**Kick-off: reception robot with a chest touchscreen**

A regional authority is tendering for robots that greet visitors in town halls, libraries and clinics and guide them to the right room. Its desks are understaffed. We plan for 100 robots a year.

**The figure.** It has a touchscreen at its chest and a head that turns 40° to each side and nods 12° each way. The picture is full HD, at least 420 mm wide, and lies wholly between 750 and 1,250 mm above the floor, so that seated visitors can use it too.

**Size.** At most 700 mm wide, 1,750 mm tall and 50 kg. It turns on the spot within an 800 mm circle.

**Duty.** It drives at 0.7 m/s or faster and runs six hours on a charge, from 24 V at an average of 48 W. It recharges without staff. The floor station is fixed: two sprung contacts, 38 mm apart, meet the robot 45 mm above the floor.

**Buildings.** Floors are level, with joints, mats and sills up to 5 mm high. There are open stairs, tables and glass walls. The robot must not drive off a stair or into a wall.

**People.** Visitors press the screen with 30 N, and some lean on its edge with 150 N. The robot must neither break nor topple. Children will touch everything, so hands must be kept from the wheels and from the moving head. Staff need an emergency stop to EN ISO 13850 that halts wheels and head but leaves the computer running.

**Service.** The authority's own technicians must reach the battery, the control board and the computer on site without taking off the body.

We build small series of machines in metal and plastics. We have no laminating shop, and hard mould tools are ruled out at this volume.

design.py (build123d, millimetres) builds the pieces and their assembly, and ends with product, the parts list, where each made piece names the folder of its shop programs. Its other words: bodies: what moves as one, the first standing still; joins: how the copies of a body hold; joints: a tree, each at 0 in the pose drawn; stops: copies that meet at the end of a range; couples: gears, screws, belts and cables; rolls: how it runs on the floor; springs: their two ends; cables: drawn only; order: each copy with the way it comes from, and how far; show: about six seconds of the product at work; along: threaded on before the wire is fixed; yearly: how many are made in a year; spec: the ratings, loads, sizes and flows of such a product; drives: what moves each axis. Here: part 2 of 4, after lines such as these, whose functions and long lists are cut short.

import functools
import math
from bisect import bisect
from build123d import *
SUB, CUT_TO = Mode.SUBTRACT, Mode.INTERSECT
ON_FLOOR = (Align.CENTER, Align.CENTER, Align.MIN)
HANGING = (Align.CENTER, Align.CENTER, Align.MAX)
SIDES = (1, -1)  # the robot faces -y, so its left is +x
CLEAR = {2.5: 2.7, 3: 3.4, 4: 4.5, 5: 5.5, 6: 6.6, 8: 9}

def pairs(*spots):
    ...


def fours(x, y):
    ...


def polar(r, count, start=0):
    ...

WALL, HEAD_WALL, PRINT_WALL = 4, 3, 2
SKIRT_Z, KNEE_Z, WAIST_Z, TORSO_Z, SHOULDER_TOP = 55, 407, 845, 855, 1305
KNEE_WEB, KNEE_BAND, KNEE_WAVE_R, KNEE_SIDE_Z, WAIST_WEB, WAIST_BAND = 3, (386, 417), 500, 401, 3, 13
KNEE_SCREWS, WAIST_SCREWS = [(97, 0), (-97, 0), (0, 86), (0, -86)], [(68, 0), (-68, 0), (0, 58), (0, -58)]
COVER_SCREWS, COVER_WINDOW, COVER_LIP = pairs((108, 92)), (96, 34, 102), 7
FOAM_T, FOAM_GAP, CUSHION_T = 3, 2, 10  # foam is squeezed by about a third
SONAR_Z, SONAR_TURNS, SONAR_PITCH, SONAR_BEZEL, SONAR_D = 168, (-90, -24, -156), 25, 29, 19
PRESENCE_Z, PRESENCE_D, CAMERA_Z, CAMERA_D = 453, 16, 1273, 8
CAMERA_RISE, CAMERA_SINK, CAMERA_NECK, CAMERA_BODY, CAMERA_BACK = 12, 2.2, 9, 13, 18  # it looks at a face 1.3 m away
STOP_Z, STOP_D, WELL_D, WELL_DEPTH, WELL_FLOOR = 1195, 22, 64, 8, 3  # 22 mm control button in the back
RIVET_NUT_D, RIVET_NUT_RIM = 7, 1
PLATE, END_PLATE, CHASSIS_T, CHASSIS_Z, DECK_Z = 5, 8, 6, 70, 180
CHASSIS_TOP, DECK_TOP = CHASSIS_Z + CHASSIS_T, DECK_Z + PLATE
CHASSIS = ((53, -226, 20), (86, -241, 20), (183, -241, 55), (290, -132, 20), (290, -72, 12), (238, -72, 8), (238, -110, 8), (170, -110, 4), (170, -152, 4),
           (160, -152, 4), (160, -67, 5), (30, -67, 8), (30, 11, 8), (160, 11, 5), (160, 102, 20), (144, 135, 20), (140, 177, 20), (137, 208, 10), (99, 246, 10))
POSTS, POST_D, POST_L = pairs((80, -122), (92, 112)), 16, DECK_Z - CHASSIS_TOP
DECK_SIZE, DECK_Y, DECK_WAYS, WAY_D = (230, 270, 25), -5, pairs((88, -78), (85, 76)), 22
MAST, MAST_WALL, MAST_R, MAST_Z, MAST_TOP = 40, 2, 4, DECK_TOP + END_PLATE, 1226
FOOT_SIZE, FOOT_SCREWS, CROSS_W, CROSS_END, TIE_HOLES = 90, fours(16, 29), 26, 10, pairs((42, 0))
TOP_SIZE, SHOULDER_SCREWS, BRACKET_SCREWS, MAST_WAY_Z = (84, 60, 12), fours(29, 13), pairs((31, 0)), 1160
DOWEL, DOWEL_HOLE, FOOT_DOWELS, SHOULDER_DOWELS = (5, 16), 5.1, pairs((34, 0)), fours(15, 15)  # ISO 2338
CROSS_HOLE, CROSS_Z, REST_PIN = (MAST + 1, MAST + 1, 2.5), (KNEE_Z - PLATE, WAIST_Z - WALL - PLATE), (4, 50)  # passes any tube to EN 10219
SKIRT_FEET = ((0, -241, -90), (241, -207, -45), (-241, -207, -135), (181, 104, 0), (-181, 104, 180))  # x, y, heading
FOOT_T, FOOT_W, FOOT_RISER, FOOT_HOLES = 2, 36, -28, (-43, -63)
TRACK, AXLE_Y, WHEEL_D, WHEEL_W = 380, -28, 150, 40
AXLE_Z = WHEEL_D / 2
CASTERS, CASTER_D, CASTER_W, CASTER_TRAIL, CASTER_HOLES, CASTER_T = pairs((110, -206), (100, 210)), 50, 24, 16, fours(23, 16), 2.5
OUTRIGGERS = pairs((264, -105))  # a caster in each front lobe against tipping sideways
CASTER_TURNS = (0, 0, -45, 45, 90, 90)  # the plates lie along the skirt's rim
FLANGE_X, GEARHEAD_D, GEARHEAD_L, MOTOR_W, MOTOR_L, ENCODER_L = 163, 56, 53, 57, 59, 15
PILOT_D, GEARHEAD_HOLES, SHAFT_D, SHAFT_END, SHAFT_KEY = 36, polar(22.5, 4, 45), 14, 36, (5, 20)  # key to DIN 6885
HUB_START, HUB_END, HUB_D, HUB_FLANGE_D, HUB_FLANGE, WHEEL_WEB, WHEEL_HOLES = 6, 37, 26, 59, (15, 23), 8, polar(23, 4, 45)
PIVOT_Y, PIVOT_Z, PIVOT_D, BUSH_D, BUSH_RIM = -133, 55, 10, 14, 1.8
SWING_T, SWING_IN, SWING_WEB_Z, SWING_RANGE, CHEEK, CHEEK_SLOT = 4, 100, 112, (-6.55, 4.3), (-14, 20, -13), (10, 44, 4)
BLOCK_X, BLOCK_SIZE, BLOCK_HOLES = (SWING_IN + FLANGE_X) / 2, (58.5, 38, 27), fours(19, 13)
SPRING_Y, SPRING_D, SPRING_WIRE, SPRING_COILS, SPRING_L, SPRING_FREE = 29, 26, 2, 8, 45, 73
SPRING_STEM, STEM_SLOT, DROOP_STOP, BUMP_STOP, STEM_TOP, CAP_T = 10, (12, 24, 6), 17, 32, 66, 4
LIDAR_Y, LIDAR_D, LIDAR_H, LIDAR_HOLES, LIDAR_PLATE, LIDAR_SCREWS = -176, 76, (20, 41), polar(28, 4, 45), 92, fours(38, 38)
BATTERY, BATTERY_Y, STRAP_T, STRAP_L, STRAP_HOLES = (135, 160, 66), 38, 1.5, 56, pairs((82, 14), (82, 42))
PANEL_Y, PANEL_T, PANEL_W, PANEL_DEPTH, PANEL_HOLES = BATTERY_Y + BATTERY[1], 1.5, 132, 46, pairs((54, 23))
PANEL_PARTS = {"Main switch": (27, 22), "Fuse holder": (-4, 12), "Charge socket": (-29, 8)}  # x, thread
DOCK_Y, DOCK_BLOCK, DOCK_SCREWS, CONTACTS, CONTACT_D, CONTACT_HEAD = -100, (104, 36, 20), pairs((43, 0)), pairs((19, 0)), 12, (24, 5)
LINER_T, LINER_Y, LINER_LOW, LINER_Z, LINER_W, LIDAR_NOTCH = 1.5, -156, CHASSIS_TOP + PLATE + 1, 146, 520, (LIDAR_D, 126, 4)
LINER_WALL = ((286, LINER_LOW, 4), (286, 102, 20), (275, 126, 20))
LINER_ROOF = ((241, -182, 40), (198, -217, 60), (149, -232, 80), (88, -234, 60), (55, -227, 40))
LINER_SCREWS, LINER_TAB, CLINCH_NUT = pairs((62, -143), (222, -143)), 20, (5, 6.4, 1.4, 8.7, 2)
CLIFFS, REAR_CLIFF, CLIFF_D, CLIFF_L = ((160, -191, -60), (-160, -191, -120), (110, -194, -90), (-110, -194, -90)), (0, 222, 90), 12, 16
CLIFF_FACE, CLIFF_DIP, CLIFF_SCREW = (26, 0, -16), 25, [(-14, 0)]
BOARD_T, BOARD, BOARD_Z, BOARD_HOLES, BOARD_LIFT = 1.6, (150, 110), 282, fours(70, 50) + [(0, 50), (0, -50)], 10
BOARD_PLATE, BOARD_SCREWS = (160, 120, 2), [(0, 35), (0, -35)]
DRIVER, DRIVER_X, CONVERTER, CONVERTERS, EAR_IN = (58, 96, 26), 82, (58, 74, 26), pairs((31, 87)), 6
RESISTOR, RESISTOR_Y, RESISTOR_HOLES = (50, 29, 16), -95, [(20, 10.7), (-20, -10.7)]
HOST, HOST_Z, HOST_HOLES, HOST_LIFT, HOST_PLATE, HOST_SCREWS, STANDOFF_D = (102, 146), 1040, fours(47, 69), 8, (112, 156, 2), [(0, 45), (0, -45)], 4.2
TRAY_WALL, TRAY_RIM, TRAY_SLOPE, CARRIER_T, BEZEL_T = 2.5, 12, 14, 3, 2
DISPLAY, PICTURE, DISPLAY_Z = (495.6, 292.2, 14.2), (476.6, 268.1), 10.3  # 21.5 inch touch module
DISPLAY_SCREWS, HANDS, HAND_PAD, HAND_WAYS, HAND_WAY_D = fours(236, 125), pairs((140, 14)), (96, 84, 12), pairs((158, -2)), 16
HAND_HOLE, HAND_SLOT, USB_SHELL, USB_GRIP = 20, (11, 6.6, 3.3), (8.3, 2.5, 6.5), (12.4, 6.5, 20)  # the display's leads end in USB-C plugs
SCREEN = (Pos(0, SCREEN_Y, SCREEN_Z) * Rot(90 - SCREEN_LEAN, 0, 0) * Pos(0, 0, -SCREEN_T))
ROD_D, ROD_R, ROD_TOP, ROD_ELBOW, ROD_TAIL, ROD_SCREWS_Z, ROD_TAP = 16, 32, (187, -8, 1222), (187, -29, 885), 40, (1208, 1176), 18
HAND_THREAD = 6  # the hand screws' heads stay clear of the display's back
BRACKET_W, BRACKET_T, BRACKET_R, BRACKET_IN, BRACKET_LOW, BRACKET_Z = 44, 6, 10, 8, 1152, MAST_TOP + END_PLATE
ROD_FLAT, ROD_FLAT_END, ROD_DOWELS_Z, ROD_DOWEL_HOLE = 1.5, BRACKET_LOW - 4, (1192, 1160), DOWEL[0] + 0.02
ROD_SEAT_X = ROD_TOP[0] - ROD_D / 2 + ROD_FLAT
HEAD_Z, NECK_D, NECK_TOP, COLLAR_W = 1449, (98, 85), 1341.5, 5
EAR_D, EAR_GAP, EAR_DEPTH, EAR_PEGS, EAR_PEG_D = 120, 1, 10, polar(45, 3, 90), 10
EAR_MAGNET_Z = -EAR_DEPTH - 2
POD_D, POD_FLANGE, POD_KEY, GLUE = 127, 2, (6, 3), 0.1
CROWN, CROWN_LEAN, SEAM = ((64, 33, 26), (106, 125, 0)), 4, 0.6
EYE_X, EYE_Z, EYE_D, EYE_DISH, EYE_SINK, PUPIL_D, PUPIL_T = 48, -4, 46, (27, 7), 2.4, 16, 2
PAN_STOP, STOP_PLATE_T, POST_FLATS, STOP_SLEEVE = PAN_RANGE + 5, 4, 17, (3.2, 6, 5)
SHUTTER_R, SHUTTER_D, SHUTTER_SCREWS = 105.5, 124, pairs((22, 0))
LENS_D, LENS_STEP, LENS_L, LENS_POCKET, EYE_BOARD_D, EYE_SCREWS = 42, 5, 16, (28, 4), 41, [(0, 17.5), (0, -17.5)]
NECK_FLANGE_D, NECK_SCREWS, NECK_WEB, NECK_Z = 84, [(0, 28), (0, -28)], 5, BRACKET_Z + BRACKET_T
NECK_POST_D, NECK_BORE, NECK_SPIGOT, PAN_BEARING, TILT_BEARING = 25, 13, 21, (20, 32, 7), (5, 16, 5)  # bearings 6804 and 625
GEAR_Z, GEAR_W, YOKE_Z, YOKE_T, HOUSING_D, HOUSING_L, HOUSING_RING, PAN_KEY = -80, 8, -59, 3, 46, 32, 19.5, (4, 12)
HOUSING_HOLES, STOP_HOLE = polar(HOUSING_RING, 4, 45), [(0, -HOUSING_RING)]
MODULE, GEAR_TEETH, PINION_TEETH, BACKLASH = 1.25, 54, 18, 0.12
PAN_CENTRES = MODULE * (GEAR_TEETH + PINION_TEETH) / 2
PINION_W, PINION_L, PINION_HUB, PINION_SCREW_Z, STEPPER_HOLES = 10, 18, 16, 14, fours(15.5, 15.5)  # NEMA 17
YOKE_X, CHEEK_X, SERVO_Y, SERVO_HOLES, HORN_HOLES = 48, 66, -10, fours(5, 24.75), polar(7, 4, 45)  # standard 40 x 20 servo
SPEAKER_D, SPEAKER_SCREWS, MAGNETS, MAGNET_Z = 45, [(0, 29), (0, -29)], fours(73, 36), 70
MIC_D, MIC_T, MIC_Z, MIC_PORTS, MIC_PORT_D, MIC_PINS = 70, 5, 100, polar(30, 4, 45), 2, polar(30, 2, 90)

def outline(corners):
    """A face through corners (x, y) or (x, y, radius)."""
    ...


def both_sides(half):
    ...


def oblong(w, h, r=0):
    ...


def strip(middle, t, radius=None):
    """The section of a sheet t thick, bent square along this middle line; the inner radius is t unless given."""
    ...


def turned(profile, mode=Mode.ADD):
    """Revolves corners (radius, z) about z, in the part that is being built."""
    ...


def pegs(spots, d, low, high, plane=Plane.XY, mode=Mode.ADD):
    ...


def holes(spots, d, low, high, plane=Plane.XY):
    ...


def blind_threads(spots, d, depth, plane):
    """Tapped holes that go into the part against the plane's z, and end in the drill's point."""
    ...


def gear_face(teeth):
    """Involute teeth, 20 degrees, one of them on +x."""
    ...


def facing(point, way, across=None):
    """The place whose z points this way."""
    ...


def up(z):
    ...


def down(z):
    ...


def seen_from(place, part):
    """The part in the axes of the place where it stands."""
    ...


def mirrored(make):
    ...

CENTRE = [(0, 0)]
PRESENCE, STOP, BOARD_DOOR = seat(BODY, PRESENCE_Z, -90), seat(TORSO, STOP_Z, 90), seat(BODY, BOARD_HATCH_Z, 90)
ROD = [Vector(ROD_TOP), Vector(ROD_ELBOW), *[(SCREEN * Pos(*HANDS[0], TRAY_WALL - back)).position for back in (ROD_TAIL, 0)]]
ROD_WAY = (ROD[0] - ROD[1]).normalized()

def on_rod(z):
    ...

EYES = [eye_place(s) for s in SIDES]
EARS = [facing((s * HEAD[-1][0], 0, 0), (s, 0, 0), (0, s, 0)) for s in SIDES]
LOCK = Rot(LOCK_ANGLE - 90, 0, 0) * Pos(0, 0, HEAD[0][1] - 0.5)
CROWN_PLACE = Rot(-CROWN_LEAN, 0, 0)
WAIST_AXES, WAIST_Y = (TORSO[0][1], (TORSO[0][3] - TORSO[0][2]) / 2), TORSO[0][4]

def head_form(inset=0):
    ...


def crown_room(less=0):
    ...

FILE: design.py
def make_crown():
    """The head's lid, located by four magnets and locked by one screw. Each microphone has a sound tube of its own through it"""
    with BuildPart() as crown:
        add(head_form())
        with BuildPart(mode=SUB):
            add(head_form(PRINT_WALL))
            holes(MAGNETS, 10, MAGNET_Z, 110)
            holes(MIC_PORTS, 8, MIC_Z, 110)
            holes(MIC_PINS, 3, MIC_Z - 3, 110)
            holes(CENTRE, 10, 0.5 - HEAD_WALL, 0, Plane(LOCK))
        add(crown_room(SEAM), mode=CUT_TO)
        holes(MAGNETS, 6.2, MAGNET_Z, MAGNET_Z + 3)
        holes(MIC_PORTS, MIC_PORT_D, MIC_Z, 110)
        holes(CENTRE, 3.2, -4, 0, Plane(LOCK))
        holes(CENTRE, 6.5, 0, 2, Plane(LOCK))
    return seen_from(CROWN_PLACE, crown.part)


def make_ear_disc():
    """Stands on three pegs with magnets, and pulls off for service; the speaker sounds through the gap round it."""
    with BuildPart() as ear:
        Cylinder(EAR_D / 2, PRINT_WALL, align=HANGING)
        fillet(ear.edges().group_by(Axis.Z)[-1], 1)
        pegs(EAR_PEGS, EAR_PEG_D, EAR_MAGNET_Z, -1)
        holes(EAR_PEGS, 6.2, EAR_MAGNET_Z, EAR_MAGNET_Z + 3)
    return ear.part


LENS_TAP = 7.5
LENS_OUTSIDE = [(LENS_D / 2 - 0.5, -LENS_L), (LENS_D / 2, 0.5 - LENS_L), (LENS_D / 2, -LENS_STEP), (EYE_D / 2 - GLUE, -LENS_STEP), (EYE_D / 2 - GLUE, 0)]
LENS_FRONT = [(EYE_D / 2 - 1, 0), (EYE_DISH[0] / 2, -EYE_DISH[1]), (PUPIL_D / 2, -EYE_DISH[1]), (PUPIL_D / 2, -EYE_DISH[1] - 1)]


def make_eye_lens():
    pocket, floor = LENS_POCKET[0] / 2, LENS_POCKET[1] - LENS_L
    with BuildPart() as lens:
        turned([(0, floor), (pocket, floor), (pocket, -LENS_L), *LENS_OUTSIDE, *LENS_FRONT, (0, LENS_FRONT[-1][1])])
        blind_threads(EYE_SCREWS, 2.5, LENS_TAP, down(-LENS_L))
    return lens.part


def make_pupil():
    with BuildPart() as pupil:
        Cylinder(PUPIL_D / 2 - 0.1, PUPIL_T, align=ON_FLOOR)
    return pupil.part


# ---- Chassis and mast

FOOT_PLACES, FRONT_CLIFFS, REAR_CLIFFS = ([Pos(x, y, z) * Rot(0, 0, heading) for x, y, heading in spots]
                                          for spots, z in ((SKIRT_FEET, CHASSIS_Z), (CLIFFS, LINER_Z), ([REAR_CLIFF], CHASSIS_Z)))
CLIFF_PLACES = FRONT_CLIFFS + REAR_CLIFFS
CASTER_PLACES = [Pos(x, y, CHASSIS_Z) for x, y in CASTERS + OUTRIGGERS]
CASTER_PLATES = [place * Rot(0, 0, turn) for place, turn in zip(CASTER_PLACES, CASTER_TURNS)]


def moved(spots, *middles):
    return [(x + dx, y + dy) for dx, dy in middles for x, y in spots]


def spots_of(places, spots=CENTRE):
    return [tuple((place * Pos(x, y)).position)[:2] for place in places for x, y in spots]


DRIVER_SCREWS = fours(DRIVER_X, DRIVER[1] / 2 - EAR_IN) + moved([(0, s * (CONVERTER[1] / 2 - EAR_IN)) for s in SIDES], *CONVERTERS)
RESISTOR_SCREWS = moved(RESISTOR_HOLES, (0, RESISTOR_Y))
BLOCK_SCREWS = moved(BLOCK_HOLES, *pairs((BLOCK_X, PIVOT_Y)))
SPRINGS = pairs((BLOCK_X, SPRING_Y))
FOOT_BRACKET_SCREWS = spots_of(FOOT_PLACES, [(x, 0) for x in FOOT_HOLES])
CHASSIS_THREADS = [*spots_of(CASTER_PLATES, CASTER_HOLES), *moved(LIDAR_SCREWS, (0, LIDAR_Y)), *moved(STRAP_HOLES, (0, BATTERY_Y)),
                   *moved(PANEL_HOLES, (0, PANEL_Y)), *moved(DOCK_SCREWS, (0, DOCK_Y)), *FOOT_BRACKET_SCREWS, *spots_of(REAR_CLIFFS, CLIFF_SCREW), *LINER_SCREWS]


def make_chassis_plate():
    with BuildPart() as plate:
        extrude(outline(both_sides(CHASSIS)), CHASSIS_T)
        holes(POSTS, CLEAR[8], 0, CHASSIS_T)
        holes(SPRINGS, CLEAR[6], 0, CHASSIS_T)
        holes(BLOCK_SCREWS, CLEAR[5], 0, CHASSIS_T)
        holes(CHASSIS_THREADS, 5, 0, CHASSIS_T)
        holes(FOOT_SCREWS, 12, 0, CHASSIS_T)  # the mast's screws and their key pass from below
        holes(spots_of(REAR_CLIFFS), CLIFF_D, 0, CHASSIS_T)
        extrude(Pos(0, DOCK_Y) * oblong(60, 24, 8), CHASSIS_T, mode=SUB)  # terminals of the dock contacts
        for spot in pairs((SWING_IN - SWING_T / 2, PIVOT_Y + (CHEEK[0] + CHEEK[1]) / 2)):  # the swing arms' inner cheeks
            extrude(Pos(*spot) * oblong(*CHEEK_SLOT), CHASSIS_T, mode=SUB)
    return plate.part


def make_slot_liner():
    """Wall and roof of the lidar slot, whose floor is the chassis. It keeps hands from the tyres and the wiring, and carries the front drop sensors."""
    t, wall, roof, floor, half = LINER_T, LINER_Y - LINER_T / 2, LINER_Z + LINER_T / 2, CHASSIS_TOP + LINER_T / 2, LINER_W / 2
    top, back, (wide, high, r) = LINER_Z - 2 * t, LINER_Y - 3 * t, LIDAR_NOTCH
    with BuildPart() as liner:
        extrude(Plane.XZ.offset(-LINER_Y) * outline(both_sides([(wide / 2, high, r), (wide / 2, LINER_LOW, 2), *LINER_WALL, (half, top)])), t)
        extrude(Plane.YZ * strip([(wall, top), (wall, roof), (back, roof)], t), half, both=True)
        extrude(up(LINER_Z) * outline(both_sides([(half, back), *LINER_ROOF])), t)
        for x, y in LINER_SCREWS:
            extrude(Plane.YZ.offset(x) * strip([(wall, LINER_LOW), (wall, floor), (y + 8, floor)], t), LINER_TAB / 2, both=True)
        holes(LINER_SCREWS, CLEAR[5], CHASSIS_TOP, CHASSIS_TOP + t)
        holes(spots_of(FRONT_CLIFFS), CLIFF_D, LINER_Z, LINER_Z + t)
        holes(spots_of(FRONT_CLIFFS, CLIFF_SCREW), CLINCH_NUT[1], LINER_Z, LINER_Z + t)
    return liner.part


CLIFF_AIM = Pos(*CLIFF_FACE) * Rot(0, 90 + CLIFF_DIP, 0)


def make_cliff_holder():
    """Hangs under a plate and aims a drop sensor at the floor. Its hollow spigot locates it, and lines the way for the lead."""
    half, flange, tail = CLIFF_D / 2 + 2.5, 3, CLIFF_SCREW[0][0] - 8
    top, bottom, heel = ((CLIFF_AIM * Pos(x, 0, z)).position for x, z in ((-half, 0), (half, 0), (half, 2 - CLIFF_L)))
    with BuildPart() as holder:
        extrude(Plane.XZ * outline([(tail, 0), (top.X, 0), (top.X, top.Z), (bottom.X, bottom.Z), (heel.X, heel.Z), (heel.X, -flange), (tail, -flange)]), half, both=True)
        turned([(0, 0), (CLIFF_D / 2 - 0.2, 0), (CLIFF_D / 2 - 0.2, CHASSIS_T - 1), (CLIFF_D / 2 - 0.7, CHASSIS_T - 0.5), (0, CHASSIS_T - 0.5)])
        holes(CENTRE, CLIFF_D + 0.2, -CLIFF_L - 5, 0, Plane(CLIFF_AIM))
        turned([(0, -flange), (6.5, -flange), (4, 0), (4, CHASSIS_T), (0, CHASSIS_T)], SUB)
        holes(CLIFF_SCREW, CLEAR[5], -flange, 0)
    return holder.part


def post_profile(d, length):
    return [(d / 2 - 0.5, 0), (d / 2, 0.5), (d / 2, length - 0.5), (d / 2 - 0.5, length)]


POST_TAP = 18


def make_deck_post():
    with BuildPart() as post:
        turned([(0, 0), *post_profile(POST_D, POST_L), (0, POST_L)])
        blind_threads(CENTRE, 8, POST_TAP, up(POST_L))
        blind_threads(CENTRE, 8, POST_TAP, down(0))
    return post.part


def make_deck():
    with BuildPart() as deck:
        extrude(Pos(0, DECK_Y) * oblong(*DECK_SIZE), PLATE)
        holes(POSTS, CLEAR[8], 0, PLATE)
        holes(DECK_WAYS, WAY_D, 0, PLATE)
        holes(FOOT_SCREWS, CLEAR[6], 0, PLATE)
        holes(DRIVER_SCREWS, 4, 0, PLATE)
        holes(RESISTOR_SCREWS, 3, 0, PLATE)
        holes(FOOT_DOWELS, DOWEL_HOLE, 0, PLATE)
    return deck.part


def make_skirt_foot():
    """Reaches from under the chassis to the skirt's lip; its slots take up the moulding's tolerance."""
    low = SKIRT_Z - RIVET_NUT_RIM - CHASSIS_Z - FOOT_T / 2
    with BuildPart() as foot:
        extrude(Plane.XZ * strip([(FOOT_HOLES[1] - 9, -FOOT_T / 2), (FOOT_RISER, -FOOT_T / 2), (FOOT_RISER, low), (7, low)], FOOT_T), FOOT_W / 2, both=True)
        fillet(foot.edges().filter_by(Axis.Z).group_by(Axis.X)[-1], 8)
        holes(CENTRE, CLEAR[5], low - FOOT_T, 0)
        for x in FOOT_HOLES:
            extrude(Pos(x, 0) * oblong(CLEAR[5] + 3, CLEAR[5], CLEAR[5] / 2), -FOOT_T, mode=SUB)
    return foot.part


MAST_L = MAST_TOP - MAST_Z
MAST_BACK = Plane((0, MAST / 2, 0), x_dir=(-1, 0, 0), z_dir=(0, 1, 0))
MAST_NUTS, MAST_PINS = moved(HOST_SCREWS, (0, HOST_Z)) + moved(BOARD_SCREWS, (0, BOARD_Z)), [(0, z - REST_PIN[0] / 2) for z in CROSS_Z]


def make_mast():
    with BuildPart() as mast:
        with BuildSketch():
            RectangleRounded(MAST, MAST, MAST_R)
            RectangleRounded(MAST - 2 * MAST_WALL, MAST - 2 * MAST_WALL, MAST_R - MAST_WALL, mode=SUB)
        extrude(amount=MAST_L)
        holes(moved(MAST_NUTS, (0, -MAST_Z)), RIVET_NUT_D, -MAST_WALL - 1, 1, MAST_BACK)
        holes([(0, MAST_WAY_Z - MAST_Z)], WAY_D, -MAST_WALL - 1, 1, MAST_BACK)
        holes(moved(MAST_PINS, (0, -MAST_Z)), REST_PIN[0], -MAST, MAST, Plane.YZ)  # the cross plates rest on these pins to be welded
    return mast.part


def make_mast_foot():
    """Stands on two dowels, and is screwed from below: with these four screws out and the plugs drawn, the body lifts out of the skirt."""
    with BuildPart() as foot:
        extrude(oblong(FOOT_SIZE, FOOT_SIZE, 10), END_PLATE)
        holes(FOOT_SCREWS, 6, 0, END_PLATE)
        holes(FOOT_DOWELS, DOWEL[0], 0, END_PLATE)
        holes(CENTRE, 12, 0, END_PLATE)  # vent
    return foot.part


def cross_plate(screws):
    """Four arms on the mast, which carry a ring or a shell's flange; the cables pass between them, and are tied to two."""
    x, y, arm, hub = screws[0][0] + CROSS_END, screws[2][1] + CROSS_END, CROSS_W / 2, MAST / 2 + 10
    quarter = [(arm, y, 8), (arm, hub, 4), (hub, hub, 8), (hub, arm, 4), (x, arm, 8)]
    with BuildPart() as plate:
        extrude(outline(both_sides(quarter + [(a, -b, r) for a, b, r in quarter[::-1]])), PLATE)
        slack = (CROSS_HOLE[0] - MAST) / 2
        extrude(Pos(slack, slack) * oblong(*CROSS_HOLE), PLATE, mode=SUB)  # it is clamped against two faces of the tube to be welded
        holes(screws, 5, 0, PLATE)
        holes(TIE_HOLES, 6, 0, PLATE)
    return plate.part


def make_knee_plate():
    return cross_plate(KNEE_SCREWS)


def make_waist_plate():
    return cross_plate(WAIST_SCREWS)


def make_mast_head():
    with BuildPart() as plate:
        extrude(oblong(*TOP_SIZE), END_PLATE)
        holes(CENTRE, WAY_D, 0, END_PLATE)
        holes(SHOULDER_SCREWS + BRACKET_SCREWS, 6, 0, END_PLATE)
        holes(SHOULDER_DOWELS, DOWEL[0], 0, END_PLATE)
    return plate.part


def mounting_plate(size, standoffs, screws):
    with BuildPart() as plate:
        extrude(oblong(*size[:2], 5), size[2])
        holes(standoffs, STANDOFF_D, 0, size[2])
        holes(screws, CLEAR[5], 0, size[2])
    return plate.part


def make_host_plate():
    return mounting_plate(HOST_PLATE, HOST_HOLES, HOST_SCREWS)


def make_board_plate():
    return mounting_plate(BOARD_PLATE, BOARD_HOLES, BOARD_SCREWS)


LIDAR_SINK = 2.24 * 3  # head of an M3 screw to ISO 10642


def make_lidar_plate():
    with BuildPart() as plate:
        extrude(oblong(LIDAR_PLATE, LIDAR_PLATE, 8), PLATE)
        holes(LIDAR_SCREWS, CLEAR[5], 0, PLATE)
        extrude(oblong(14, 58, 7), PLATE, mode=SUB)  # clears the tips of two screws
        with Locations(down(0)):
            with Locations(*LIDAR_HOLES):
                CounterSinkHole(CLEAR[3] / 2, LIDAR_SINK / 2, PLATE, 90)
    return plate.part


def make_battery_strap():
    """A tunnel that the battery slides into from behind, as far as the tab at its front."""
    t, side, top = STRAP_T, BATTERY[0] / 2 + 0.5 + STRAP_T / 2, BATTERY[2] + FOAM_GAP + STRAP_T / 2
    foot = STRAP_HOLES[0][0] + 9
    with BuildPart() as strap:
        extrude(Plane.XZ.offset(-t) * strip([(-foot, t / 2), (-side, t / 2), (-side, top), (side, top), (side, t / 2), (foot, t / 2)], t), STRAP_L - t, dir=(0, 1, 0))
        extrude(Plane.YZ * strip([(10, top), (-t / 2, top), (-t / 2, top - 25)], t), 30, both=True)
        holes(STRAP_HOLES, CLEAR[5], 0, t)
    return strap.part


def make_battery_pad():
    with BuildPart() as pad:
        extrude(oblong(BATTERY[0] - 15, STRAP_L - 10, 4), FOAM_T)
    return pad.part


PANEL_FACE = Plane((0, PANEL_DEPTH, COVER_WINDOW[2] - CHASSIS_TOP), x_dir=(1, 0, 0), z_dir=(0, 1, 0))


def make_service_panel():
    """Its front flange keeps the battery in; its rear flange takes switch, fuse and socket."""
    t, high = PANEL_T, 44
    with BuildPart() as panel:
        extrude(Plane.YZ * strip([(t / 2, 16), (t / 2, t / 2), (PANEL_DEPTH - t / 2, t / 2), (PANEL_DEPTH - t / 2, high)], t), PANEL_W / 2, both=True)
        fillet(panel.edges().filter_by(Axis.Y).group_by(Axis.Z)[-1], 20)
        holes(PANEL_HOLES, CLEAR[5], 0, t)
        for x, thread in PANEL_PARTS.values():
            holes([(x, 0)], thread + 0.3, -t, 0, PANEL_FACE)
    return panel.part


DOCK_BORE, CONTACT_HOLE = (10, 5), CONTACT_D - 0.1


def make_dock_block():
    length, width, high = DOCK_BLOCK
    with BuildPart() as block:
        extrude(oblong(length, width, 8), high)
        holes(CONTACTS, CONTACT_HOLE, 0, high)
        holes(DOCK_SCREWS, CLEAR[5], 0, high)
        holes(DOCK_SCREWS, DOCK_BORE[0], 0, DOCK_BORE[1])
    return block.part


CONTACT_PROUD, CONTACT_TAP = 0.5, 14
CONTACT_L = DOCK_BLOCK[2] + CONTACT_PROUD
CONTACT = [(CONTACT_HEAD[0] / 2 - 2, -CONTACT_HEAD[1]), (CONTACT_HEAD[0] / 2, 2 - CONTACT_HEAD[1]), (CONTACT_HEAD[0] / 2, 0), (CONTACT_D / 2, 0),
           (CONTACT_D / 2, CONTACT_L - 0.5), (CONTACT_D / 2 - 0.5, CONTACT_L)]


def make_dock_contact():
    """Its knurled stem is pressed through the block and stands proud, so the screw clamps the lead's ring terminal on brass."""
    with BuildPart() as contact:
        turned([(0, CONTACT[0][1]), *CONTACT, (0, CONTACT_L)])
        blind_threads(CENTRE, 5, CONTACT_TAP, up(CONTACT_L))
    return contact.part


# ---- Drive modules

@functools.cache
def make_left_swing_arm():
    """Its origin lies on the pivot, in the robot's middle plane."""
    t, web, axle, spring = SWING_T, SWING_WEB_Z - PIVOT_Z, (AXLE_Y - PIVOT_Y, AXLE_Z - PIVOT_Z), SPRING_Y - PIVOT_Y
    (front, short, low), back, tip, root = CHEEK, axle[0] + 34, spring + 22, web - t
    with BuildPart() as arm:
        extrude(up(web) * outline([(SWING_IN + t, front), (SWING_IN + t, tip, 12), (FLANGE_X - t, tip, 12), (FLANGE_X - t, front)]), t)
        for x, end, r in ((FLANGE_X + t / 2, back, 28), (SWING_IN - t / 2, short, 12)):
            extrude(Plane.XZ.offset(-front) * strip([(BLOCK_X, web + t / 2), (x, web + t / 2), (x, root - 1)], t), end - front, dir=(0, 1, 0))
            extrude(Plane.YZ.offset(x - t / 2) * outline([(front, root), (end, root), (end, low, r), (front, low, 12)]), t)
        holes(CENTRE, PIVOT_D, SWING_IN - t, FLANGE_X + t, Plane.YZ)
        holes([axle], PILOT_D + 0.2, FLANGE_X, FLANGE_X + t, Plane.YZ)
        holes(moved(GEARHEAD_HOLES, axle), CLEAR[5], FLANGE_X, FLANGE_X + t, Plane.YZ)
        extrude(Pos(BLOCK_X, spring, web) * oblong(*STEM_SLOT), t, mode=SUB)
    return arm.part


def make_right_swing_arm():
    return mirrored(make_left_swing_arm)


BLOCK_TAP, BLOCK_BORE_Z = 12, CHASSIS_Z - PIVOT_Z


def make_pivot_block():
    """Hangs under the chassis by its face z = 0."""
    with BuildPart() as block:
        Box(*BLOCK_SIZE, align=ON_FLOOR)
        holes([(0, BLOCK_BORE_Z)], BUSH_D, -BLOCK_SIZE[0] / 2, BLOCK_SIZE[0] / 2, Plane.YZ)
        chamfer(block.edges().filter_by(GeomType.CIRCLE), 0.5)
        blind_threads(BLOCK_HOLES, 5, BLOCK_TAP, down(0))
    return block.part


PIN_GRIP, CLIP = FLANGE_X - SWING_IN + 2 * SWING_T + 0.8, (8, 16, 1)  # E-clip to DIN 6799
PIN_R = PIVOT_D / 2 - 0.02
PIN = [(6.5, -3), (7, -2.5), (7, 0), (PIN_R, 0), (PIN_R, PIN_GRIP + 3.5), (PIN_R - 0.5, PIN_GRIP + 4)]


def make_pivot_pin():
    with BuildPart() as pin:
        turned([(0, PIN[0][1]), *PIN, (0, PIN[-1][1])])
        turned([(CLIP[0] / 2, PIN_GRIP), (6, PIN_GRIP), (6, PIN_GRIP + 1.1), (CLIP[0] / 2, PIN_GRIP + 1.1)], SUB)
    return pin.part


SPRING_POST = [(8.5, 0), (9, 0.5), (9, DROOP_STOP), (SPRING_STEM / 2, DROOP_STOP), (SPRING_STEM / 2, STEM_TOP - 0.5), (SPRING_STEM / 2 - 0.5, STEM_TOP)]
SPRING_TAP = 14


def make_spring_post():
    """Its shoulder ends the wheel's way down."""
    with BuildPart() as post:
        turned([(0, 0), *SPRING_POST, (0, STEM_TOP)])
        blind_threads(CENTRE, 6, SPRING_TAP, up(STEM_TOP))
        blind_threads(CENTRE, 6, SPRING_TAP, down(0))
    return post.part


SPRING_TOP = SWING_WEB_Z + SWING_T + SPRING_L
CAP_SEAT = SPRING_TOP - CHASSIS_TOP - STEM_TOP
CAP = [(13.5, -CAP_T), (14, 0.5 - CAP_T), (14, 0), (9, 0), (9, BUMP_STOP - 0.5), (8.5, BUMP_STOP)]


def make_spring_cap():
    """Preloads the spring; its sleeve ends the wheel's way up."""
    with BuildPart() as cap:
        turned([(0, -CAP_T), *CAP, (0, BUMP_STOP)])
        holes(CENTRE, SPRING_STEM + 0.2, CAP_SEAT, BUMP_STOP)
        holes(CENTRE, CLEAR[6], -CAP_T, CAP_SEAT)
    return cap.part


def make_wheel_spring():
    with BuildPart() as spring:
        Cylinder(SPRING_D / 2, SPRING_L, align=ON_FLOOR)
        holes(CENTRE, SPRING_D - 2 * SPRING_WIRE, 0, SPRING_L)
    return spring.part


HUB = [(HUB_D / 2 - 0.5, HUB_START), (HUB_D / 2, HUB_START + 0.5), (HUB_D / 2, HUB_FLANGE[0]), (HUB_FLANGE_D / 2, HUB_FLANGE[0]),
       (HUB_FLANGE_D / 2, HUB_FLANGE[1]), (HUB_D / 2 - 0.03, HUB_FLANGE[1]), (HUB_D / 2 - 0.03, HUB_END - 1), (HUB_D / 2 - 1, HUB_END)]
HUB_KEYWAY = SHAFT_D / 2 + 2.3


def make_wheel_hub():
    with BuildPart() as hub:
        turned([(SHAFT_D / 2, HUB_START + 0.5), (SHAFT_D / 2 + 0.5, HUB_START), *HUB, (SHAFT_D / 2, HUB_END)])
        Box(HUB_KEYWAY, SHAFT_KEY[0], HUB_END, align=(Align.MIN, Align.CENTER, Align.MIN), mode=SUB)
        holes(WHEEL_HOLES, 5, *HUB_FLANGE)
    return hub.part


def make_hub_washer():
    with BuildPart() as washer:
        Cylinder(HUB_D / 2 - 1, PLATE, align=ON_FLOOR)
        holes(CENTRE, CLEAR[6], 0, PLATE)
    return washer.part


# ---- Steel of the arms and the screen

BRACKET_SINK = 2.24 * 6  # head of an M6 screw to ISO 10642
ROD_SCREWS, ROD_DOWELS = ([(on_rod(z).Y, z) for z in heights] for heights in (ROD_SCREWS_Z, ROD_DOWELS_Z))


def make_shoulder_bracket():
    """Sits on two dowels of the mast's head, has a screw of its own, and clocks an arm's rod by two more; it has the holes for either side."""
    t, x = BRACKET_T, ROD_SEAT_X - BRACKET_T / 2
    with BuildPart() as bracket:
        extrude(Plane.XZ * strip([(BRACKET_IN, t / 2), (x, t / 2), (x, BRACKET_LOW - BRACKET_Z)], t, BRACKET_R), BRACKET_W / 2, both=True)
        holes(SHOULDER_SCREWS[::2], CLEAR[6], 0, t)
        holes(SHOULDER_DOWELS[::2], DOWEL_HOLE, 0, t)
        with Locations((*BRACKET_SCREWS[0], t)):
            CounterSinkHole(CLEAR[6] / 2, BRACKET_SINK / 2, t, 90)
        holes(pairs(*moved(ROD_SCREWS, (0, -BRACKET_Z))), CLEAR[6], x - t, x + t, Plane.YZ)
        holes(pairs(*moved(ROD_DOWELS, (0, -BRACKET_Z))), DOWEL[0], x - t, x + t, Plane.YZ)
    return bracket.part


@functools.cache
def make_left_arm_rod():
    """Its flat and its dowel holes are cut after bending, with the hand's end on a stop, so that both hands lie alike."""
    with BuildPart() as rod:
        with BuildLine() as path:
            FilletPolyline(ROD, radius=ROD_R)
        with BuildSketch(Plane(ROD[0], z_dir=ROD_WAY)):
            Circle(ROD_D / 2)
        sweep(path=path.wire())
        with Locations((ROD_SEAT_X, ROD_TOP[1], ROD_FLAT_END)):
            Box(2 * ROD_FLAT, 2 * ROD_D, ROD_TOP[2] + 2 - ROD_FLAT_END, align=(Align.MAX, Align.CENTER, Align.MIN), mode=SUB)
        holes(ROD_SCREWS, 6, ROD_SEAT_X, ROD_SEAT_X + ROD_D, Plane.YZ)
        holes(ROD_DOWELS, ROD_DOWEL_HOLE, ROD_SEAT_X, ROD_SEAT_X + ROD_D, Plane.YZ)
        blind_threads(HANDS[:1], HAND_THREAD, ROD_TAP, Plane(SCREEN).offset(TRAY_WALL))
    return rod.part


def make_right_arm_rod():
    return mirrored(make_left_arm_rod)


def make_screen_carrier():
    """Joins the two hands and bears the display."""
    (x, y), (hand, middle) = DISPLAY_SCREWS[0], HANDS[0]
    half = [(hand - 40, middle - 24, 20), (x - 21, -y - 10, 8), (x + 10, -y - 10, 8), (x + 10, 25 - y, 8), (hand + 45, 0, 25),
            (x + 10, y - 25, 8), (x + 10, y + 10, 8), (x - 21, y + 10, 8), (hand - 40, middle + 24, 20)]
    with BuildPart() as carrier:
        extrude(outline(both_sides(half)), CARRIER_T)
        for spot in HANDS:  # slots take up the bent rods' tolerance
            extrude(Pos(*spot) * oblong(*HAND_SLOT), CARRIER_T, mode=SUB)
        holes(HAND_WAYS, HAND_WAY_D + 4, 0, CARRIER_T)  # the cable bears on the housing, not on steel
        holes(DISPLAY_SCREWS, CLEAR[4], 0, CARRIER_T)
    return carrier.part

# ---- Pan and tilt drives

def make_neck_flange():
    with BuildPart() as flange:
        Cylinder(NECK_FLANGE_D / 2, PLATE, align=ON_FLOOR)
        holes(CENTRE, NECK_SPIGOT + 0.2, 0, PLATE)
        holes(SHOULDER_SCREWS, CLEAR[6], 0, PLATE)
        holes(SHOULDER_DOWELS, DOWEL_HOLE + 0.2, 0, PLATE)
        holes(NECK_SCREWS, 4, 0, PLATE)
    return flange.part


SEAT_R, CIRCLIP = PAN_BEARING[0] / 2, (19, 1.2)  # groove to DIN 471
POST_SHOULDER, END_PLAY = HEAD_Z + GEAR_Z - NECK_Z, 0.2
POST_GROOVES = [HEAD_Z + YOKE_Z + HOUSING_L - NECK_Z + END_PLAY + k * (CIRCLIP[1] + STOP_PLATE_T + END_PLAY) for k in (0, 1)]
NECK_POST = [(NECK_SPIGOT / 2 - 0.5, 0), (NECK_SPIGOT / 2, 0.5), (NECK_SPIGOT / 2, PLATE), (NECK_POST_D / 2, PLATE), (NECK_POST_D / 2, POST_SHOULDER),
             (SEAT_R, POST_SHOULDER), (SEAT_R, POST_GROOVES[1] + 3.5), (SEAT_R - 0.5, POST_GROOVES[1] + 4)]
KEY_SEAT = Plane((SEAT_R - 2.5, 0, POST_SHOULDER + 3 + PAN_KEY[1] / 2), x_dir=(0, 0, 1), z_dir=(1, 0, 0))


def make_neck_post():
    with BuildPart() as post:
        turned([(NECK_BORE / 2, 0), *NECK_POST, (NECK_BORE / 2, NECK_POST[-1][1])])
        for z in POST_GROOVES:
            turned([(CIRCLIP[0] / 2, z), (12, z), (12, z + 1.3), (CIRCLIP[0] / 2, z + 1.3)], SUB)
        with Locations(*[(s * (POST_FLATS / 2 + 2), 0, POST_GROOVES[0]) for s in SIDES]):
            Box(4, 20, 20, align=ON_FLOOR, mode=SUB)
        extrude(KEY_SEAT * oblong(PAN_KEY[1], PAN_KEY[0], PAN_KEY[0] / 2), 5, mode=SUB)
    return post.part


def make_pan_stop():
    """Sits on the post's flats. A sleeve on the housing meets its lugs, so that no hand can wring the cables."""
    lug = [(12, STOP_SLEEVE[1] / 2), (22.3, STOP_SLEEVE[1] / 2, 0.5), (19, 11.5, 2), (8, 12)]
    with BuildPart() as stop:
        with BuildSketch():
            Circle(15.5)
            add(Rot(0, 0, PAN_STOP - 90) * outline(lug))
            mirror(about=Plane.YZ)
            with BuildSketch(mode=SUB):
                Circle(SEAT_R + 0.1)
                Rectangle(POST_FLATS + 0.2, 30, mode=CUT_TO)
        extrude(amount=STOP_PLATE_T)
    return stop.part


GEAR_L, GEAR_R, GEAR_BORE, GEAR_KEYWAY = YOKE_Z - GEAR_Z, MODULE * (GEAR_TEETH / 2 + 1), 2 * SEAT_R + 0.05, SEAT_R + 1.8
GEAR = [(GEAR_R, 0), (GEAR_R, GEAR_W), (14.5, GEAR_W), (14.5, GEAR_L - 4), (13, GEAR_L - 4), (13, GEAR_L - 1.1), (11.9, GEAR_L)]


def make_pan_gear():
    """Keyed to the post; the pinion walks round it."""
    with BuildPart() as gear:
        extrude(gear_face(GEAR_TEETH), GEAR_W)
        turned([(0, GEAR_W), *GEAR[2:], (0, GEAR_L)])
        holes(CENTRE, GEAR_BORE, 0, GEAR_L)
        holes(SHUTTER_SCREWS, 2.3, 0, GEAR_W)
        Box(GEAR_KEYWAY, PAN_KEY[0], GEAR_L, align=(Align.MIN, Align.CENTER, Align.MIN), mode=SUB)
    return gear.part


PINION_R = MODULE * (PINION_TEETH / 2 + 1)
PINION = [(PINION_R, 0), (PINION_R, PINION_W), (PINION_HUB / 2, PINION_W), (PINION_HUB / 2, PINION_L - 0.5), (PINION_HUB / 2 - 0.5, PINION_L)]


def make_pan_pinion():
    with BuildPart() as pinion:
        extrude(gear_face(PINION_TEETH), PINION_W)
        turned([(0, PINION_W), *PINION[2:], (0, PINION_L)])
        holes(CENTRE, 5, 0, PINION_L)
        holes([(0, PINION_SCREW_Z)], 3, 0, PINION_HUB, Plane.YZ)
    return pinion.part


HOUSING_TAP, HOUSING_BORE, RING_SEAT_R = 8, 29, (PAN_BEARING[1] - 0.02) / 2  # N7 for a 6804 bearing
HOUSING_SEAT = [(RING_SEAT_R + 0.5, 0), (RING_SEAT_R, 0.5), (RING_SEAT_R, PAN_BEARING[2]), (HOUSING_BORE / 2, PAN_BEARING[2])]


def make_pan_housing():
    with BuildPart() as housing:
        turned([*HOUSING_SEAT[::-1], *post_profile(HOUSING_D, HOUSING_L), *[(r, HOUSING_L - z) for r, z in HOUSING_SEAT]])
        blind_threads(HOUSING_HOLES, 3, HOUSING_TAP, down(0))
        blind_threads(STOP_HOLE, 3, HOUSING_TAP, up(HOUSING_L))
    return housing.part


SPACER_D, SPACER_BORE, SPACER_L = 23.5, 20.3, HOUSING_L - 2 * PAN_BEARING[2]


def make_bearing_spacer():
    with BuildPart() as spacer:
        Cylinder(SPACER_D / 2, SPACER_L, align=ON_FLOOR)
        holes(CENTRE, SPACER_BORE, 0, SPACER_L)
    return spacer.part


def make_head_yoke():
    """Carries the pan motor on its floor, the tilt servo in one cheek and the tilt stub on the other. Its origin is the head's."""
    t, x, floor, top = YOKE_T, YOKE_X - YOKE_T / 2, YOKE_Z - YOKE_T, 18
    with BuildPart() as yoke:
        extrude(Plane.XZ.offset(-SERVO_Y) * strip([(-x, top), (-x, floor + t / 2), (x, floor + t / 2), (x, top)], t), 34, both=True)
        fillet(yoke.edges().filter_by(Axis.X).group_by(Axis.Z)[-1], 8)
        extrude(up(floor) * outline(both_sides([(25, 0), (25, PAN_CENTRES + 24, 6)])), t)
        holes(CENTRE, HOUSING_BORE, floor, YOKE_Z)
        holes([(0, PAN_CENTRES)], 22.2, floor, YOKE_Z)
        holes(HOUSING_HOLES + moved(STEPPER_HOLES, (0, PAN_CENTRES)), CLEAR[3], floor, YOKE_Z)
        extrude(Plane.YZ.offset(YOKE_X) * Pos(SERVO_Y, 0) * oblong(40.6, 20.6), -t, mode=SUB)
        holes([(SERVO_Y + y, z) for z, y in SERVO_HOLES], 3, YOKE_X - t, YOKE_X, Plane.YZ)
        holes(CENTRE, CLEAR[5], -YOKE_X, t - YOKE_X, Plane.YZ)
    return yoke.part


STUB_L = CHEEK_X - YOKE_X
STUB = [(6.5, 0), (7, 0.5), (7, STUB_L - 5), (4.2, STUB_L - 2), (4.2, STUB_L)]


def make_tilt_stub():
    with BuildPart() as stub:
        turned([(2.5, 0), *STUB, (2.5, STUB_L)])
    return stub.part


# ---- Circuit boards

def make_base_board():
    with BuildPart() as board:
        extrude(oblong(*BOARD, 3), BOARD_T)
        holes(BOARD_HOLES, 3.2, 0, BOARD_T)
    return board.part


def make_eye_board():
    with BuildPart() as board:
        Cylinder(EYE_BOARD_D / 2, BOARD_T, align=ON_FLOOR)
        holes(EYE_SCREWS, CLEAR[2.5], 0, BOARD_T)
    return board.part


# ---- Bought parts

CAP_HEADS = {2.5: (4.5, 2), 3: (5.5, 2.5), 4: (7, 3), 5: (8.5, 4), 6: (10, 5), 8: (13, 6)}  # head, key
BUTTON_HEADS = {3: (5.7, 2), 4: (7.6, 2.5), 5: (9.5, 3), 6: (10.5, 4), 8: (14, 5)}


def socket(key, top, depth):
    extrude(up(top) * outline(polar(key / math.sqrt(3), 6)), -depth, mode=SUB)


@functools.cache
def make_screw(name):
    standard, size = name.split(" M")
    d, length = map(float, size.split("x"))
    tip = min(0.12 * d, 0.6)
    shank = [(0, -length), (d / 2 - tip, -length), (d / 2, tip - length)]
    with BuildPart() as screw:
        if standard == "ISO4762":
            head, key = CAP_HEADS[d]
            turned([*shank, (d / 2, 0), (head / 2, 0), (head / 2, 0.9 * d), (head / 2 - 0.1 * d, d), (0, d)])
            socket(key, d, 0.55 * d)
        elif standard == "ISO7380":
            head, key = BUTTON_HEADS[d]
            turned([*shank, (d / 2, 0), (head / 2, 0), (head / 2, 0.15 * d), (0.35 * d, 0.55 * d), (0, 0.55 * d)])
            socket(key, 0.55 * d, 0.33 * d)
        elif standard == "ISO10642":
            turned([*shank, (d / 2, -0.62 * d), (1.12 * d, 0), (0, 0)])
            socket(BUTTON_HEADS[d][1], 0, 0.44 * d)
        else:
            turned([*shank, (d / 2, 0), (0, 0)])
            socket(d / 2, 0, 0.5 * d)
    return screw.part


def make_tapping_screw():
    with BuildPart() as screw:
        turned([(0, -9.5), (0.3, -9.5), (1.45, -7.2), (1.45, 0), (2.75, 0), (2.75, 1.4), (1.8, 2.4), (0, 2.4)])
    return screw.part


def make_tube(bore, outside, length):
    """A sleeve, a spring pin, a standoff, a bearing's ring or a magnet."""
    with BuildPart() as tube:
        turned([(bore / 2, 0), (outside / 2, 0), (outside / 2, length), (bore / 2, length)])
    return tube.part


def make_dowel():
    with BuildPart() as dowel:
        turned([(0, 0), *post_profile(*DOWEL), (0, DOWEL[1])])
    return dowel.part


def make_flanged(bore, outside, length, rim_d, rim):
    """A bush, a rivet nut or a clinch nut: its rim stands on z = 0, the rest goes into the hole."""
    with BuildPart() as part:
        turned([(bore / 2, -length), (outside / 2 - 0.3, -length), (outside / 2, 0.3 - length), (outside / 2, 0), (rim_d / 2, 0), (rim_d / 2, rim), (bore / 2, rim)])
    return part.part


def make_clip(groove, outside, thick, mouth):
    with BuildPart() as clip:
        add(make_tube(groove, outside, thick))
        Box(outside, mouth, thick, align=(Align.MIN, Align.CENTER, Align.MIN), mode=SUB)
    return clip.part


def make_key(width, length):
    with BuildPart() as key:
        extrude(oblong(length, width, width / 2), width)
    return key.part


def make_panel_nut(d):
    with BuildPart() as nut:
        extrude(outline(polar((d + 3) / math.sqrt(3), 6)), 2.5)
        holes(CENTRE, d, 0, 2.5)
    return nut.part


def make_grommet(wall):
    r = WAY_D / 2
    with BuildPart() as grommet:
        turned([(8, -wall - 2), (r - 0.5, -wall - 2), (r + 1.2, -wall - 0.5), (r + 1.2, -wall), (r, -wall), (r, 0), (r + 2, 0), (r + 2, 2, 1), (8, 2)])
    return grommet.part


CASTER_AXLE = Plane((0, CASTER_TRAIL, CASTER_D / 2 - CHASSIS_Z), x_dir=(0, 1, 0), z_dir=(1, 0, 0))


def make_caster_plate():
    with BuildPart() as plate:
        extrude(oblong(58, 44, 5), -CASTER_T)
        turned([(0, 0), (15, 0), (15, -7.5), (4, -7.5), (4, -11), (7, -11), (7, -13), (0, -13)])
        holes(CASTER_HOLES, CLEAR[5], -CASTER_T, 0)
    return plate.part


def make_caster_fork():
    y, z, side = CASTER_AXLE.origin.Y, CASTER_AXLE.origin.Z, CASTER_W / 2 + 0.5
    with BuildPart() as fork:
        pegs(CENTRE, 32, -10.9, -7.6)
        for x in (side, -side - 2):
            extrude(Plane.YZ.offset(x) * outline([(-9, -8), (-9, -22, 10), (y - 6, z - 8, 6), (y + 11, z - 8, 8), (y + 2, -20, 10), (9, -13), (9, -8)]), 2)
        pegs(CENTRE, 6, -side - 2, side + 2, CASTER_AXLE)
        for start in (side + 2, -side - 6):
            extrude(CASTER_AXLE.offset(start) * outline(polar(5.8, 6)), 4)
        holes(CENTRE, 8.1, -11, -7)
    return fork.part


def make_caster_wheel():
    r, w = CASTER_D / 2, CASTER_W / 2
    with BuildPart() as wheel:
        turned([(3.05, -w), (7, -w), (9, 2 - w), (16, 2 - w), (17, -w), (r, -w, 5), (r, w, 5), (17, w), (16, w - 2), (9, w - 2), (7, w), (3.05, w)])
    return wheel.part


GEARMOTOR_L = GEARHEAD_L + MOTOR_L + ENCODER_L
SHAFT_KEY_SEAT = Plane((SHAFT_D / 2 - 3, 0, (HUB_START + SHAFT_END) / 2), x_dir=(0, 0, 1), z_dir=(1, 0, 0))


def make_gearmotor():
    """Planetary gearhead, brushless motor and encoder; the flange is z = 0."""
    with BuildPart() as case:
        pegs(CENTRE, GEARHEAD_D, -GEARHEAD_L, 0)
        pegs(CENTRE, PILOT_D, 0, 3)
        extrude(up(-GEARHEAD_L) * oblong(MOTOR_W, MOTOR_W, 9), -8)
        extrude(up(-GEARHEAD_L - 8) * oblong(MOTOR_W - 1, MOTOR_W - 1, 14), 16 - MOTOR_L)
        extrude(up(8 - GEARHEAD_L - MOTOR_L) * oblong(MOTOR_W, MOTOR_W, 9), -8)
        pegs(CENTRE, 44, -GEARMOTOR_L, -GEARHEAD_L - MOTOR_L)
        holes(CENTRE, 17.1, -24.1, 3)
        holes(GEARHEAD_HOLES, 5, -11, 0)
    return case.part


def make_gearmotor_shaft():
    r = SHAFT_D / 2 - 0.01
    with BuildPart() as shaft:
        turned([(0, -24), (8.5, -24), (8.5, HUB_START), (r, HUB_START), (r, SHAFT_END - 0.5), (r - 0.5, SHAFT_END), (0, SHAFT_END)])
        extrude(SHAFT_KEY_SEAT * oblong(*SHAFT_KEY[::-1], SHAFT_KEY[0] / 2), 5, mode=SUB)
        holes(CENTRE, 6, SHAFT_END - 16, SHAFT_END)
    return shaft.part


WHEEL_MID, RIM_R = TRACK / 2 - FLANGE_X, 58


def make_wheel_centre():
    w, (low, high) = WHEEL_W / 2 - 1, (HUB_FLANGE[1], HUB_FLANGE[1] + WHEEL_WEB)
    with BuildPart() as centre:
        turned([(HUB_D / 2, low), (RIM_R - 4, low, 4), (RIM_R - 3, WHEEL_MID - w), (RIM_R, WHEEL_MID - w), (RIM_R, WHEEL_MID + w), (RIM_R - 3, WHEEL_MID + w),
                (RIM_R - 4, high, 4), (HUB_D / 2, high)])
        holes(WHEEL_HOLES, CLEAR[5], low, high)
        holes(polar(40, 8, 22.5), 16, low, high)
    return centre.part


def make_tyre():
    r, w = WHEEL_D / 2, WHEEL_W / 2
    grooves = [c for z in (-7, 7) for c in ((r, z - 1.5), (r - 2, z - 1), (r - 2, z + 1), (r, z + 1.5))]
    with BuildPart() as tyre:
        turned([(x, WHEEL_MID + z, *more) for x, z, *more in [(RIM_R, -w), (r, -w, 7), *grooves, (r, w, 7), (RIM_R, w)]])
    return tyre.part


def make_lidar_base():
    with BuildPart() as base:
        turned([(0, 0), (LIDAR_D / 2, 0), (LIDAR_D / 2, LIDAR_H[0], 2), (10.05, LIDAR_H[0]), (10.05, 8), (0, 8)])
        holes(LIDAR_HOLES, 3, 0, 7)
    return base.part


def make_lidar_head():
    r = LIDAR_D / 2 - 2
    with BuildPart() as head:
        turned([(0, 8.1), (10, 8.1), (10, LIDAR_H[0] + 0.5), (r, LIDAR_H[0] + 0.5), (r, LIDAR_H[1], 5), (0, LIDAR_H[1])])
        extrude(Plane.XZ.offset(r - 6) * Pos(0, 30) * oblong(40, 10, 5), 8, mode=SUB)  # optical window
    return head.part


def make_battery():
    with BuildPart() as pack:
        Box(*BATTERY, align=(Align.CENTER, Align.MIN, Align.MIN))
        fillet(pack.edges(), 4)
    return pack.part


def make_finned_module(size):
    """A motor driver or a converter: a finned case with two ears."""
    w, length, high = size
    with BuildPart() as case:
        extrude(oblong(w, length, 3), 3)
        extrude(oblong(w, length - 4 * EAR_IN, 1), high)
        with Locations((0, 0, high)):
            with GridLocations(7, 0, 7, 1):
                Box(4, length, 7, align=HANGING, mode=SUB)
        holes([(0, s * (length / 2 - EAR_IN)) for s in SIDES], CLEAR[4], 0, 3)
    return case.part


def make_brake_resistor():
    length, wide, high = RESISTOR
    with BuildPart() as resistor:
        extrude(oblong(length, wide, 2), 2)
        extrude(Plane.YZ * Pos(0, high / 2) * oblong(15, high, 3), length / 2, both=True)
        holes(RESISTOR_HOLES, 3.2, 0, 2)
    return resistor.part


def make_host():
    with BuildPart() as host:
        extrude(oblong(*HOST, 3), BOARD_T)
        for x, y, w, length, high in ((0, 0, 44, 44, 12), (-18, -62, 15, 18, 14), (2, -62, 15, 18, 15), (22, -62, 16, 20, 13), (0, 64, 34, 7, 7), (-32, 40, 8, 14, 7), (32, 40, 8, 14, 7)):
            extrude(Pos(x, y, BOARD_T) * oblong(w, length), high)  # heat sink and sockets
        with Locations((0, 0, BOARD_T + 12)):
            with GridLocations(6, 0, 7, 1):
                Box(3, 44, 8, align=HANGING, mode=SUB)
        holes(HOST_HOLES, 3.2, 0, BOARD_T)
    return host.part


def make_display():
    """In the screen's frame, with four tapped bosses and two USB-C sockets behind, and the touch glass in front."""
    with BuildPart() as display:
        extrude(up(DISPLAY_Z) * oblong(*DISPLAY[:2]), DISPLAY[2])
        extrude(up(DISPLAY_Z + DISPLAY[2]) * oblong(*PICTURE), BEZEL_T)
        pegs(DISPLAY_SCREWS, 10, TRAY_WALL + CARRIER_T, DISPLAY_Z)
        holes(DISPLAY_SCREWS, 4, 0, DISPLAY_Z + 4)
        wide, thick, deep = USB_SHELL[0], USB_SHELL[1] - 0.04, USB_SHELL[2]
        for spot in HAND_WAYS:
            extrude(Pos(*spot, DISPLAY_Z) * oblong(wide, thick, thick / 2), deep, mode=SUB)
    return display.part


def make_display_plug():
    with BuildPart() as usb:
        for (wide, thick, length), way in ((USB_SHELL, 1), (USB_GRIP, -1)):
            extrude(oblong(wide, thick, thick / 2), way * length)
    return usb.part


def make_sonar():
    """One half of a twin sensor: its bezel has a flat toward the other half."""
    r, body = SONAR_BEZEL / 2, SONAR_D / 2 - 0.05
    with BuildPart() as sonar:
        turned([(0, -16), (body - 0.5, -16), (body, -15), (body, 0.3), (r, 0.3), (r, 1.5), (r - 3, 3.5), (9, 3.5), (8.5, 2), (7.5, 2), (7.5, 3), (0, 3)])
        with Locations((0.4 - SONAR_PITCH / 2, 0, 0)):
            Box(10, 40, 10, align=(Align.MAX, Align.CENTER, Align.CENTER), mode=SUB)
    return sonar.part


def make_dome_sensor(d, length):
    with BuildPart() as sensor:
        turned([(0, -length), (d / 2 - 0.3, -length), (d / 2 - 0.05, 0.5 - length), (d / 2 - 0.05, 0.2), (d / 2 + 1, 0.2), (d / 2 + 1, 1), (d / 4, 1 + d / 8, d / 2), (0, 1 + d / 8)])
    return sensor.part


def make_camera():
    with BuildPart() as camera:
        pegs(CENTRE, CAMERA_D - 0.1, -CAMERA_NECK, -CAMERA_SINK)
        pegs(CENTRE, CAMERA_BODY, -CAMERA_BACK, -CAMERA_NECK)
        extrude(up(-CAMERA_BACK) * oblong(25, 25, 2), -BOARD_T)
    return camera.part


def make_microphone_array():
    """Four capsules face z = 0."""
    with BuildPart() as array:
        Cylinder(MIC_D / 2, MIC_T, align=HANGING)
        holes(MIC_PORTS, 1, -1, 0)
        holes(MIC_PINS, 3.4, -MIC_T, 0)
    return array.part


def make_stop_body():
    with BuildPart() as body:
        turned([(0, -36), (10, -36), (10, -18), (STOP_D / 2, -18), (STOP_D / 2, 0), (17, 0), (17, 3), (13, 9), (7.05, 9), (7.05, -6), (0, -6)])
    return body.part


def make_stop_cap():
    with BuildPart() as cap:
        turned([(0, -2), (7, -2), (7, 13), (18, 13), (18, 21, 3), (0, 23)])
    return cap.part


def make_panel_part(d, length, front):
    with BuildPart() as part:
        turned([(0, -length), (d / 2 - 1, -length), (d / 2 - 1, -9), (d / 2, -9), (d / 2, 0), (d / 2 + 1.5, 0), (d / 2 + 1.5, 1.5), (d / 2 - 1, 1.5), (d / 2 - 1, front, 0.4), (0, front)])
    return part.part


def make_stepper():
    """NEMA 17, with an absolute encoder and its driver on the back; the flange is z = 0."""
    with BuildPart() as motor:
        for low, high, r in ((-8, 0, 4), (-32, -8, 9), (-40, -32, 4), (-51, -40, 6)):
            extrude(up(low) * oblong(42.3, 42.3, r), high - low)
        pegs(CENTRE, 22, 0, 2)
        holes(CENTRE, 5.05, -20.05, 2)
        holes(STEPPER_HOLES, 3, -4.5, 0)
    return motor.part


def make_stepper_shaft():
    with BuildPart() as shaft:
        pegs(CENTRE, 4.98, -20, 22)
        with Locations((2, 0, 5)):
            Box(2, 6, 18, align=(Align.MIN, Align.CENTER, Align.MIN), mode=SUB)
    return shaft.part


HORN_Z = CHEEK_X - YOKE_X


def make_servo():
    """Its tabs lie on z = 0, its output is the z axis."""
    with BuildPart() as servo:
        extrude(Pos(0, SERVO_Y, -27) * oblong(20, 40, 1.5), 38.5)
        extrude(Pos(0, SERVO_Y) * oblong(19, 55, 1.5), 3)
        holes(moved(SERVO_HOLES, (0, SERVO_Y)), CLEAR[3], 0, 3)
        holes(CENTRE, 6.05, 1.95, 12)
    return servo.part


def make_servo_horn():
    with BuildPart() as horn:
        turned([(0, 2), (3, 2), (3, 11.6), (4.5, 11.6), (4.5, HORN_Z - 4), (10.5, HORN_Z - 4), (10.5, HORN_Z), (0, HORN_Z)])
        holes(HORN_HOLES, 3, HORN_Z - 4, HORN_Z)
    return horn.part


def make_speaker():
    r = SPEAKER_D / 2
    with BuildPart() as speaker:
        extrude(oblong(14, 2 * SPEAKER_SCREWS[0][1] + 9, 5), 1.5)
        turned([(0, -20), (13, -20), (13, -11), (r, -2), (r, 0), (r + 2.5, 0), (r + 2.5, 2.5), (0, 2.5)])
        turned([(0, 3), (r - 2, 3), (7, -5), (0, -3)], SUB)
        holes(SPEAKER_SCREWS, 3.2, 0, 2)
    return speaker.part


# ---- Where every copy stands. A screw's z points out of its hole.

def on(plane, spots=CENTRE, z=0, flip=False):
    place = plane if isinstance(plane, Location) else plane.location
    return [place * Pos(x, y, z) * Rot(180 * flip, 0, 0) for x, y in spots]


def each(places, spots=CENTRE, z=0, flip=False):
    return [p for place in places for p in on(place, spots, z, flip)]


def above(spots, z):
    return on(Plane.XY, spots, z)


def below(spots, z):
    return on(Plane.XY, spots, z, True)


HERE, AT_HEAD = [Location()], Pos(0, 0, HEAD_Z)
AXLES = [facing((s * FLANGE_X, AXLE_Y, AXLE_Z), (s, 0, 0), (0, 0, 1)) for s in SIDES]
PIVOTS = [facing((s * (FLANGE_X + SWING_T), PIVOT_Y, PIVOT_Z), (-s, 0, 0), (0, 0, 1)) for s in SIDES]
HOST_PLACE, BOARD_PLACE = on(MAST_BACK, [(0, HOST_Z), (0, BOARD_Z)], RIVET_NUT_RIM)
PANEL_PLACE = Pos(0, PANEL_Y, CHASSIS_TOP)
STEPPER = facing((0, PAN_CENTRES, HEAD_Z + YOKE_Z), (0, 0, -1), (0, 1, 0))
PINION_PLACE = Pos(0, PAN_CENTRES, HEAD_Z + GEAR_Z - 1) * Rot(0, 0, 90)
SERVO, STUB_PLACE = (facing((s * YOKE_X, 0, HEAD_Z), (s, 0, 0), (0, 0, -s)) for s in SIDES)
EYE_PLACES, EAR_PLACES = [AT_HEAD * eye for eye in EYES], [AT_HEAD * ear for ear in EARS]
PAN_BEARINGS = [Pos(0, 0, HEAD_Z + YOKE_Z + z) for z in (0, HOUSING_L - PAN_BEARING[2])]
BUTTON = STOP * Pos(0, 0, -WELL_DEPTH)
AT = {
    "Skirt": HERE, "Service cover": HERE, "Knee ring front": HERE, "Knee ring back": HERE, "Hip column": HERE, "Waist ring": above(CENTRE, WAIST_Z), "Torso": HERE,
    "Torso pad": [Pos(0, WAIST_Y, WAIST_Z + WAIST_WEB) * Rot(0, 0, 90 - 90 * s) for s in SIDES],
    "Chest hatch": HERE, "Upper hatch ledge": HERE, "Lower hatch ledge": HERE, "Board hatch": [BOARD_DOOR], "Upper skirt ledge": HERE, "Lower skirt ledge": HERE,
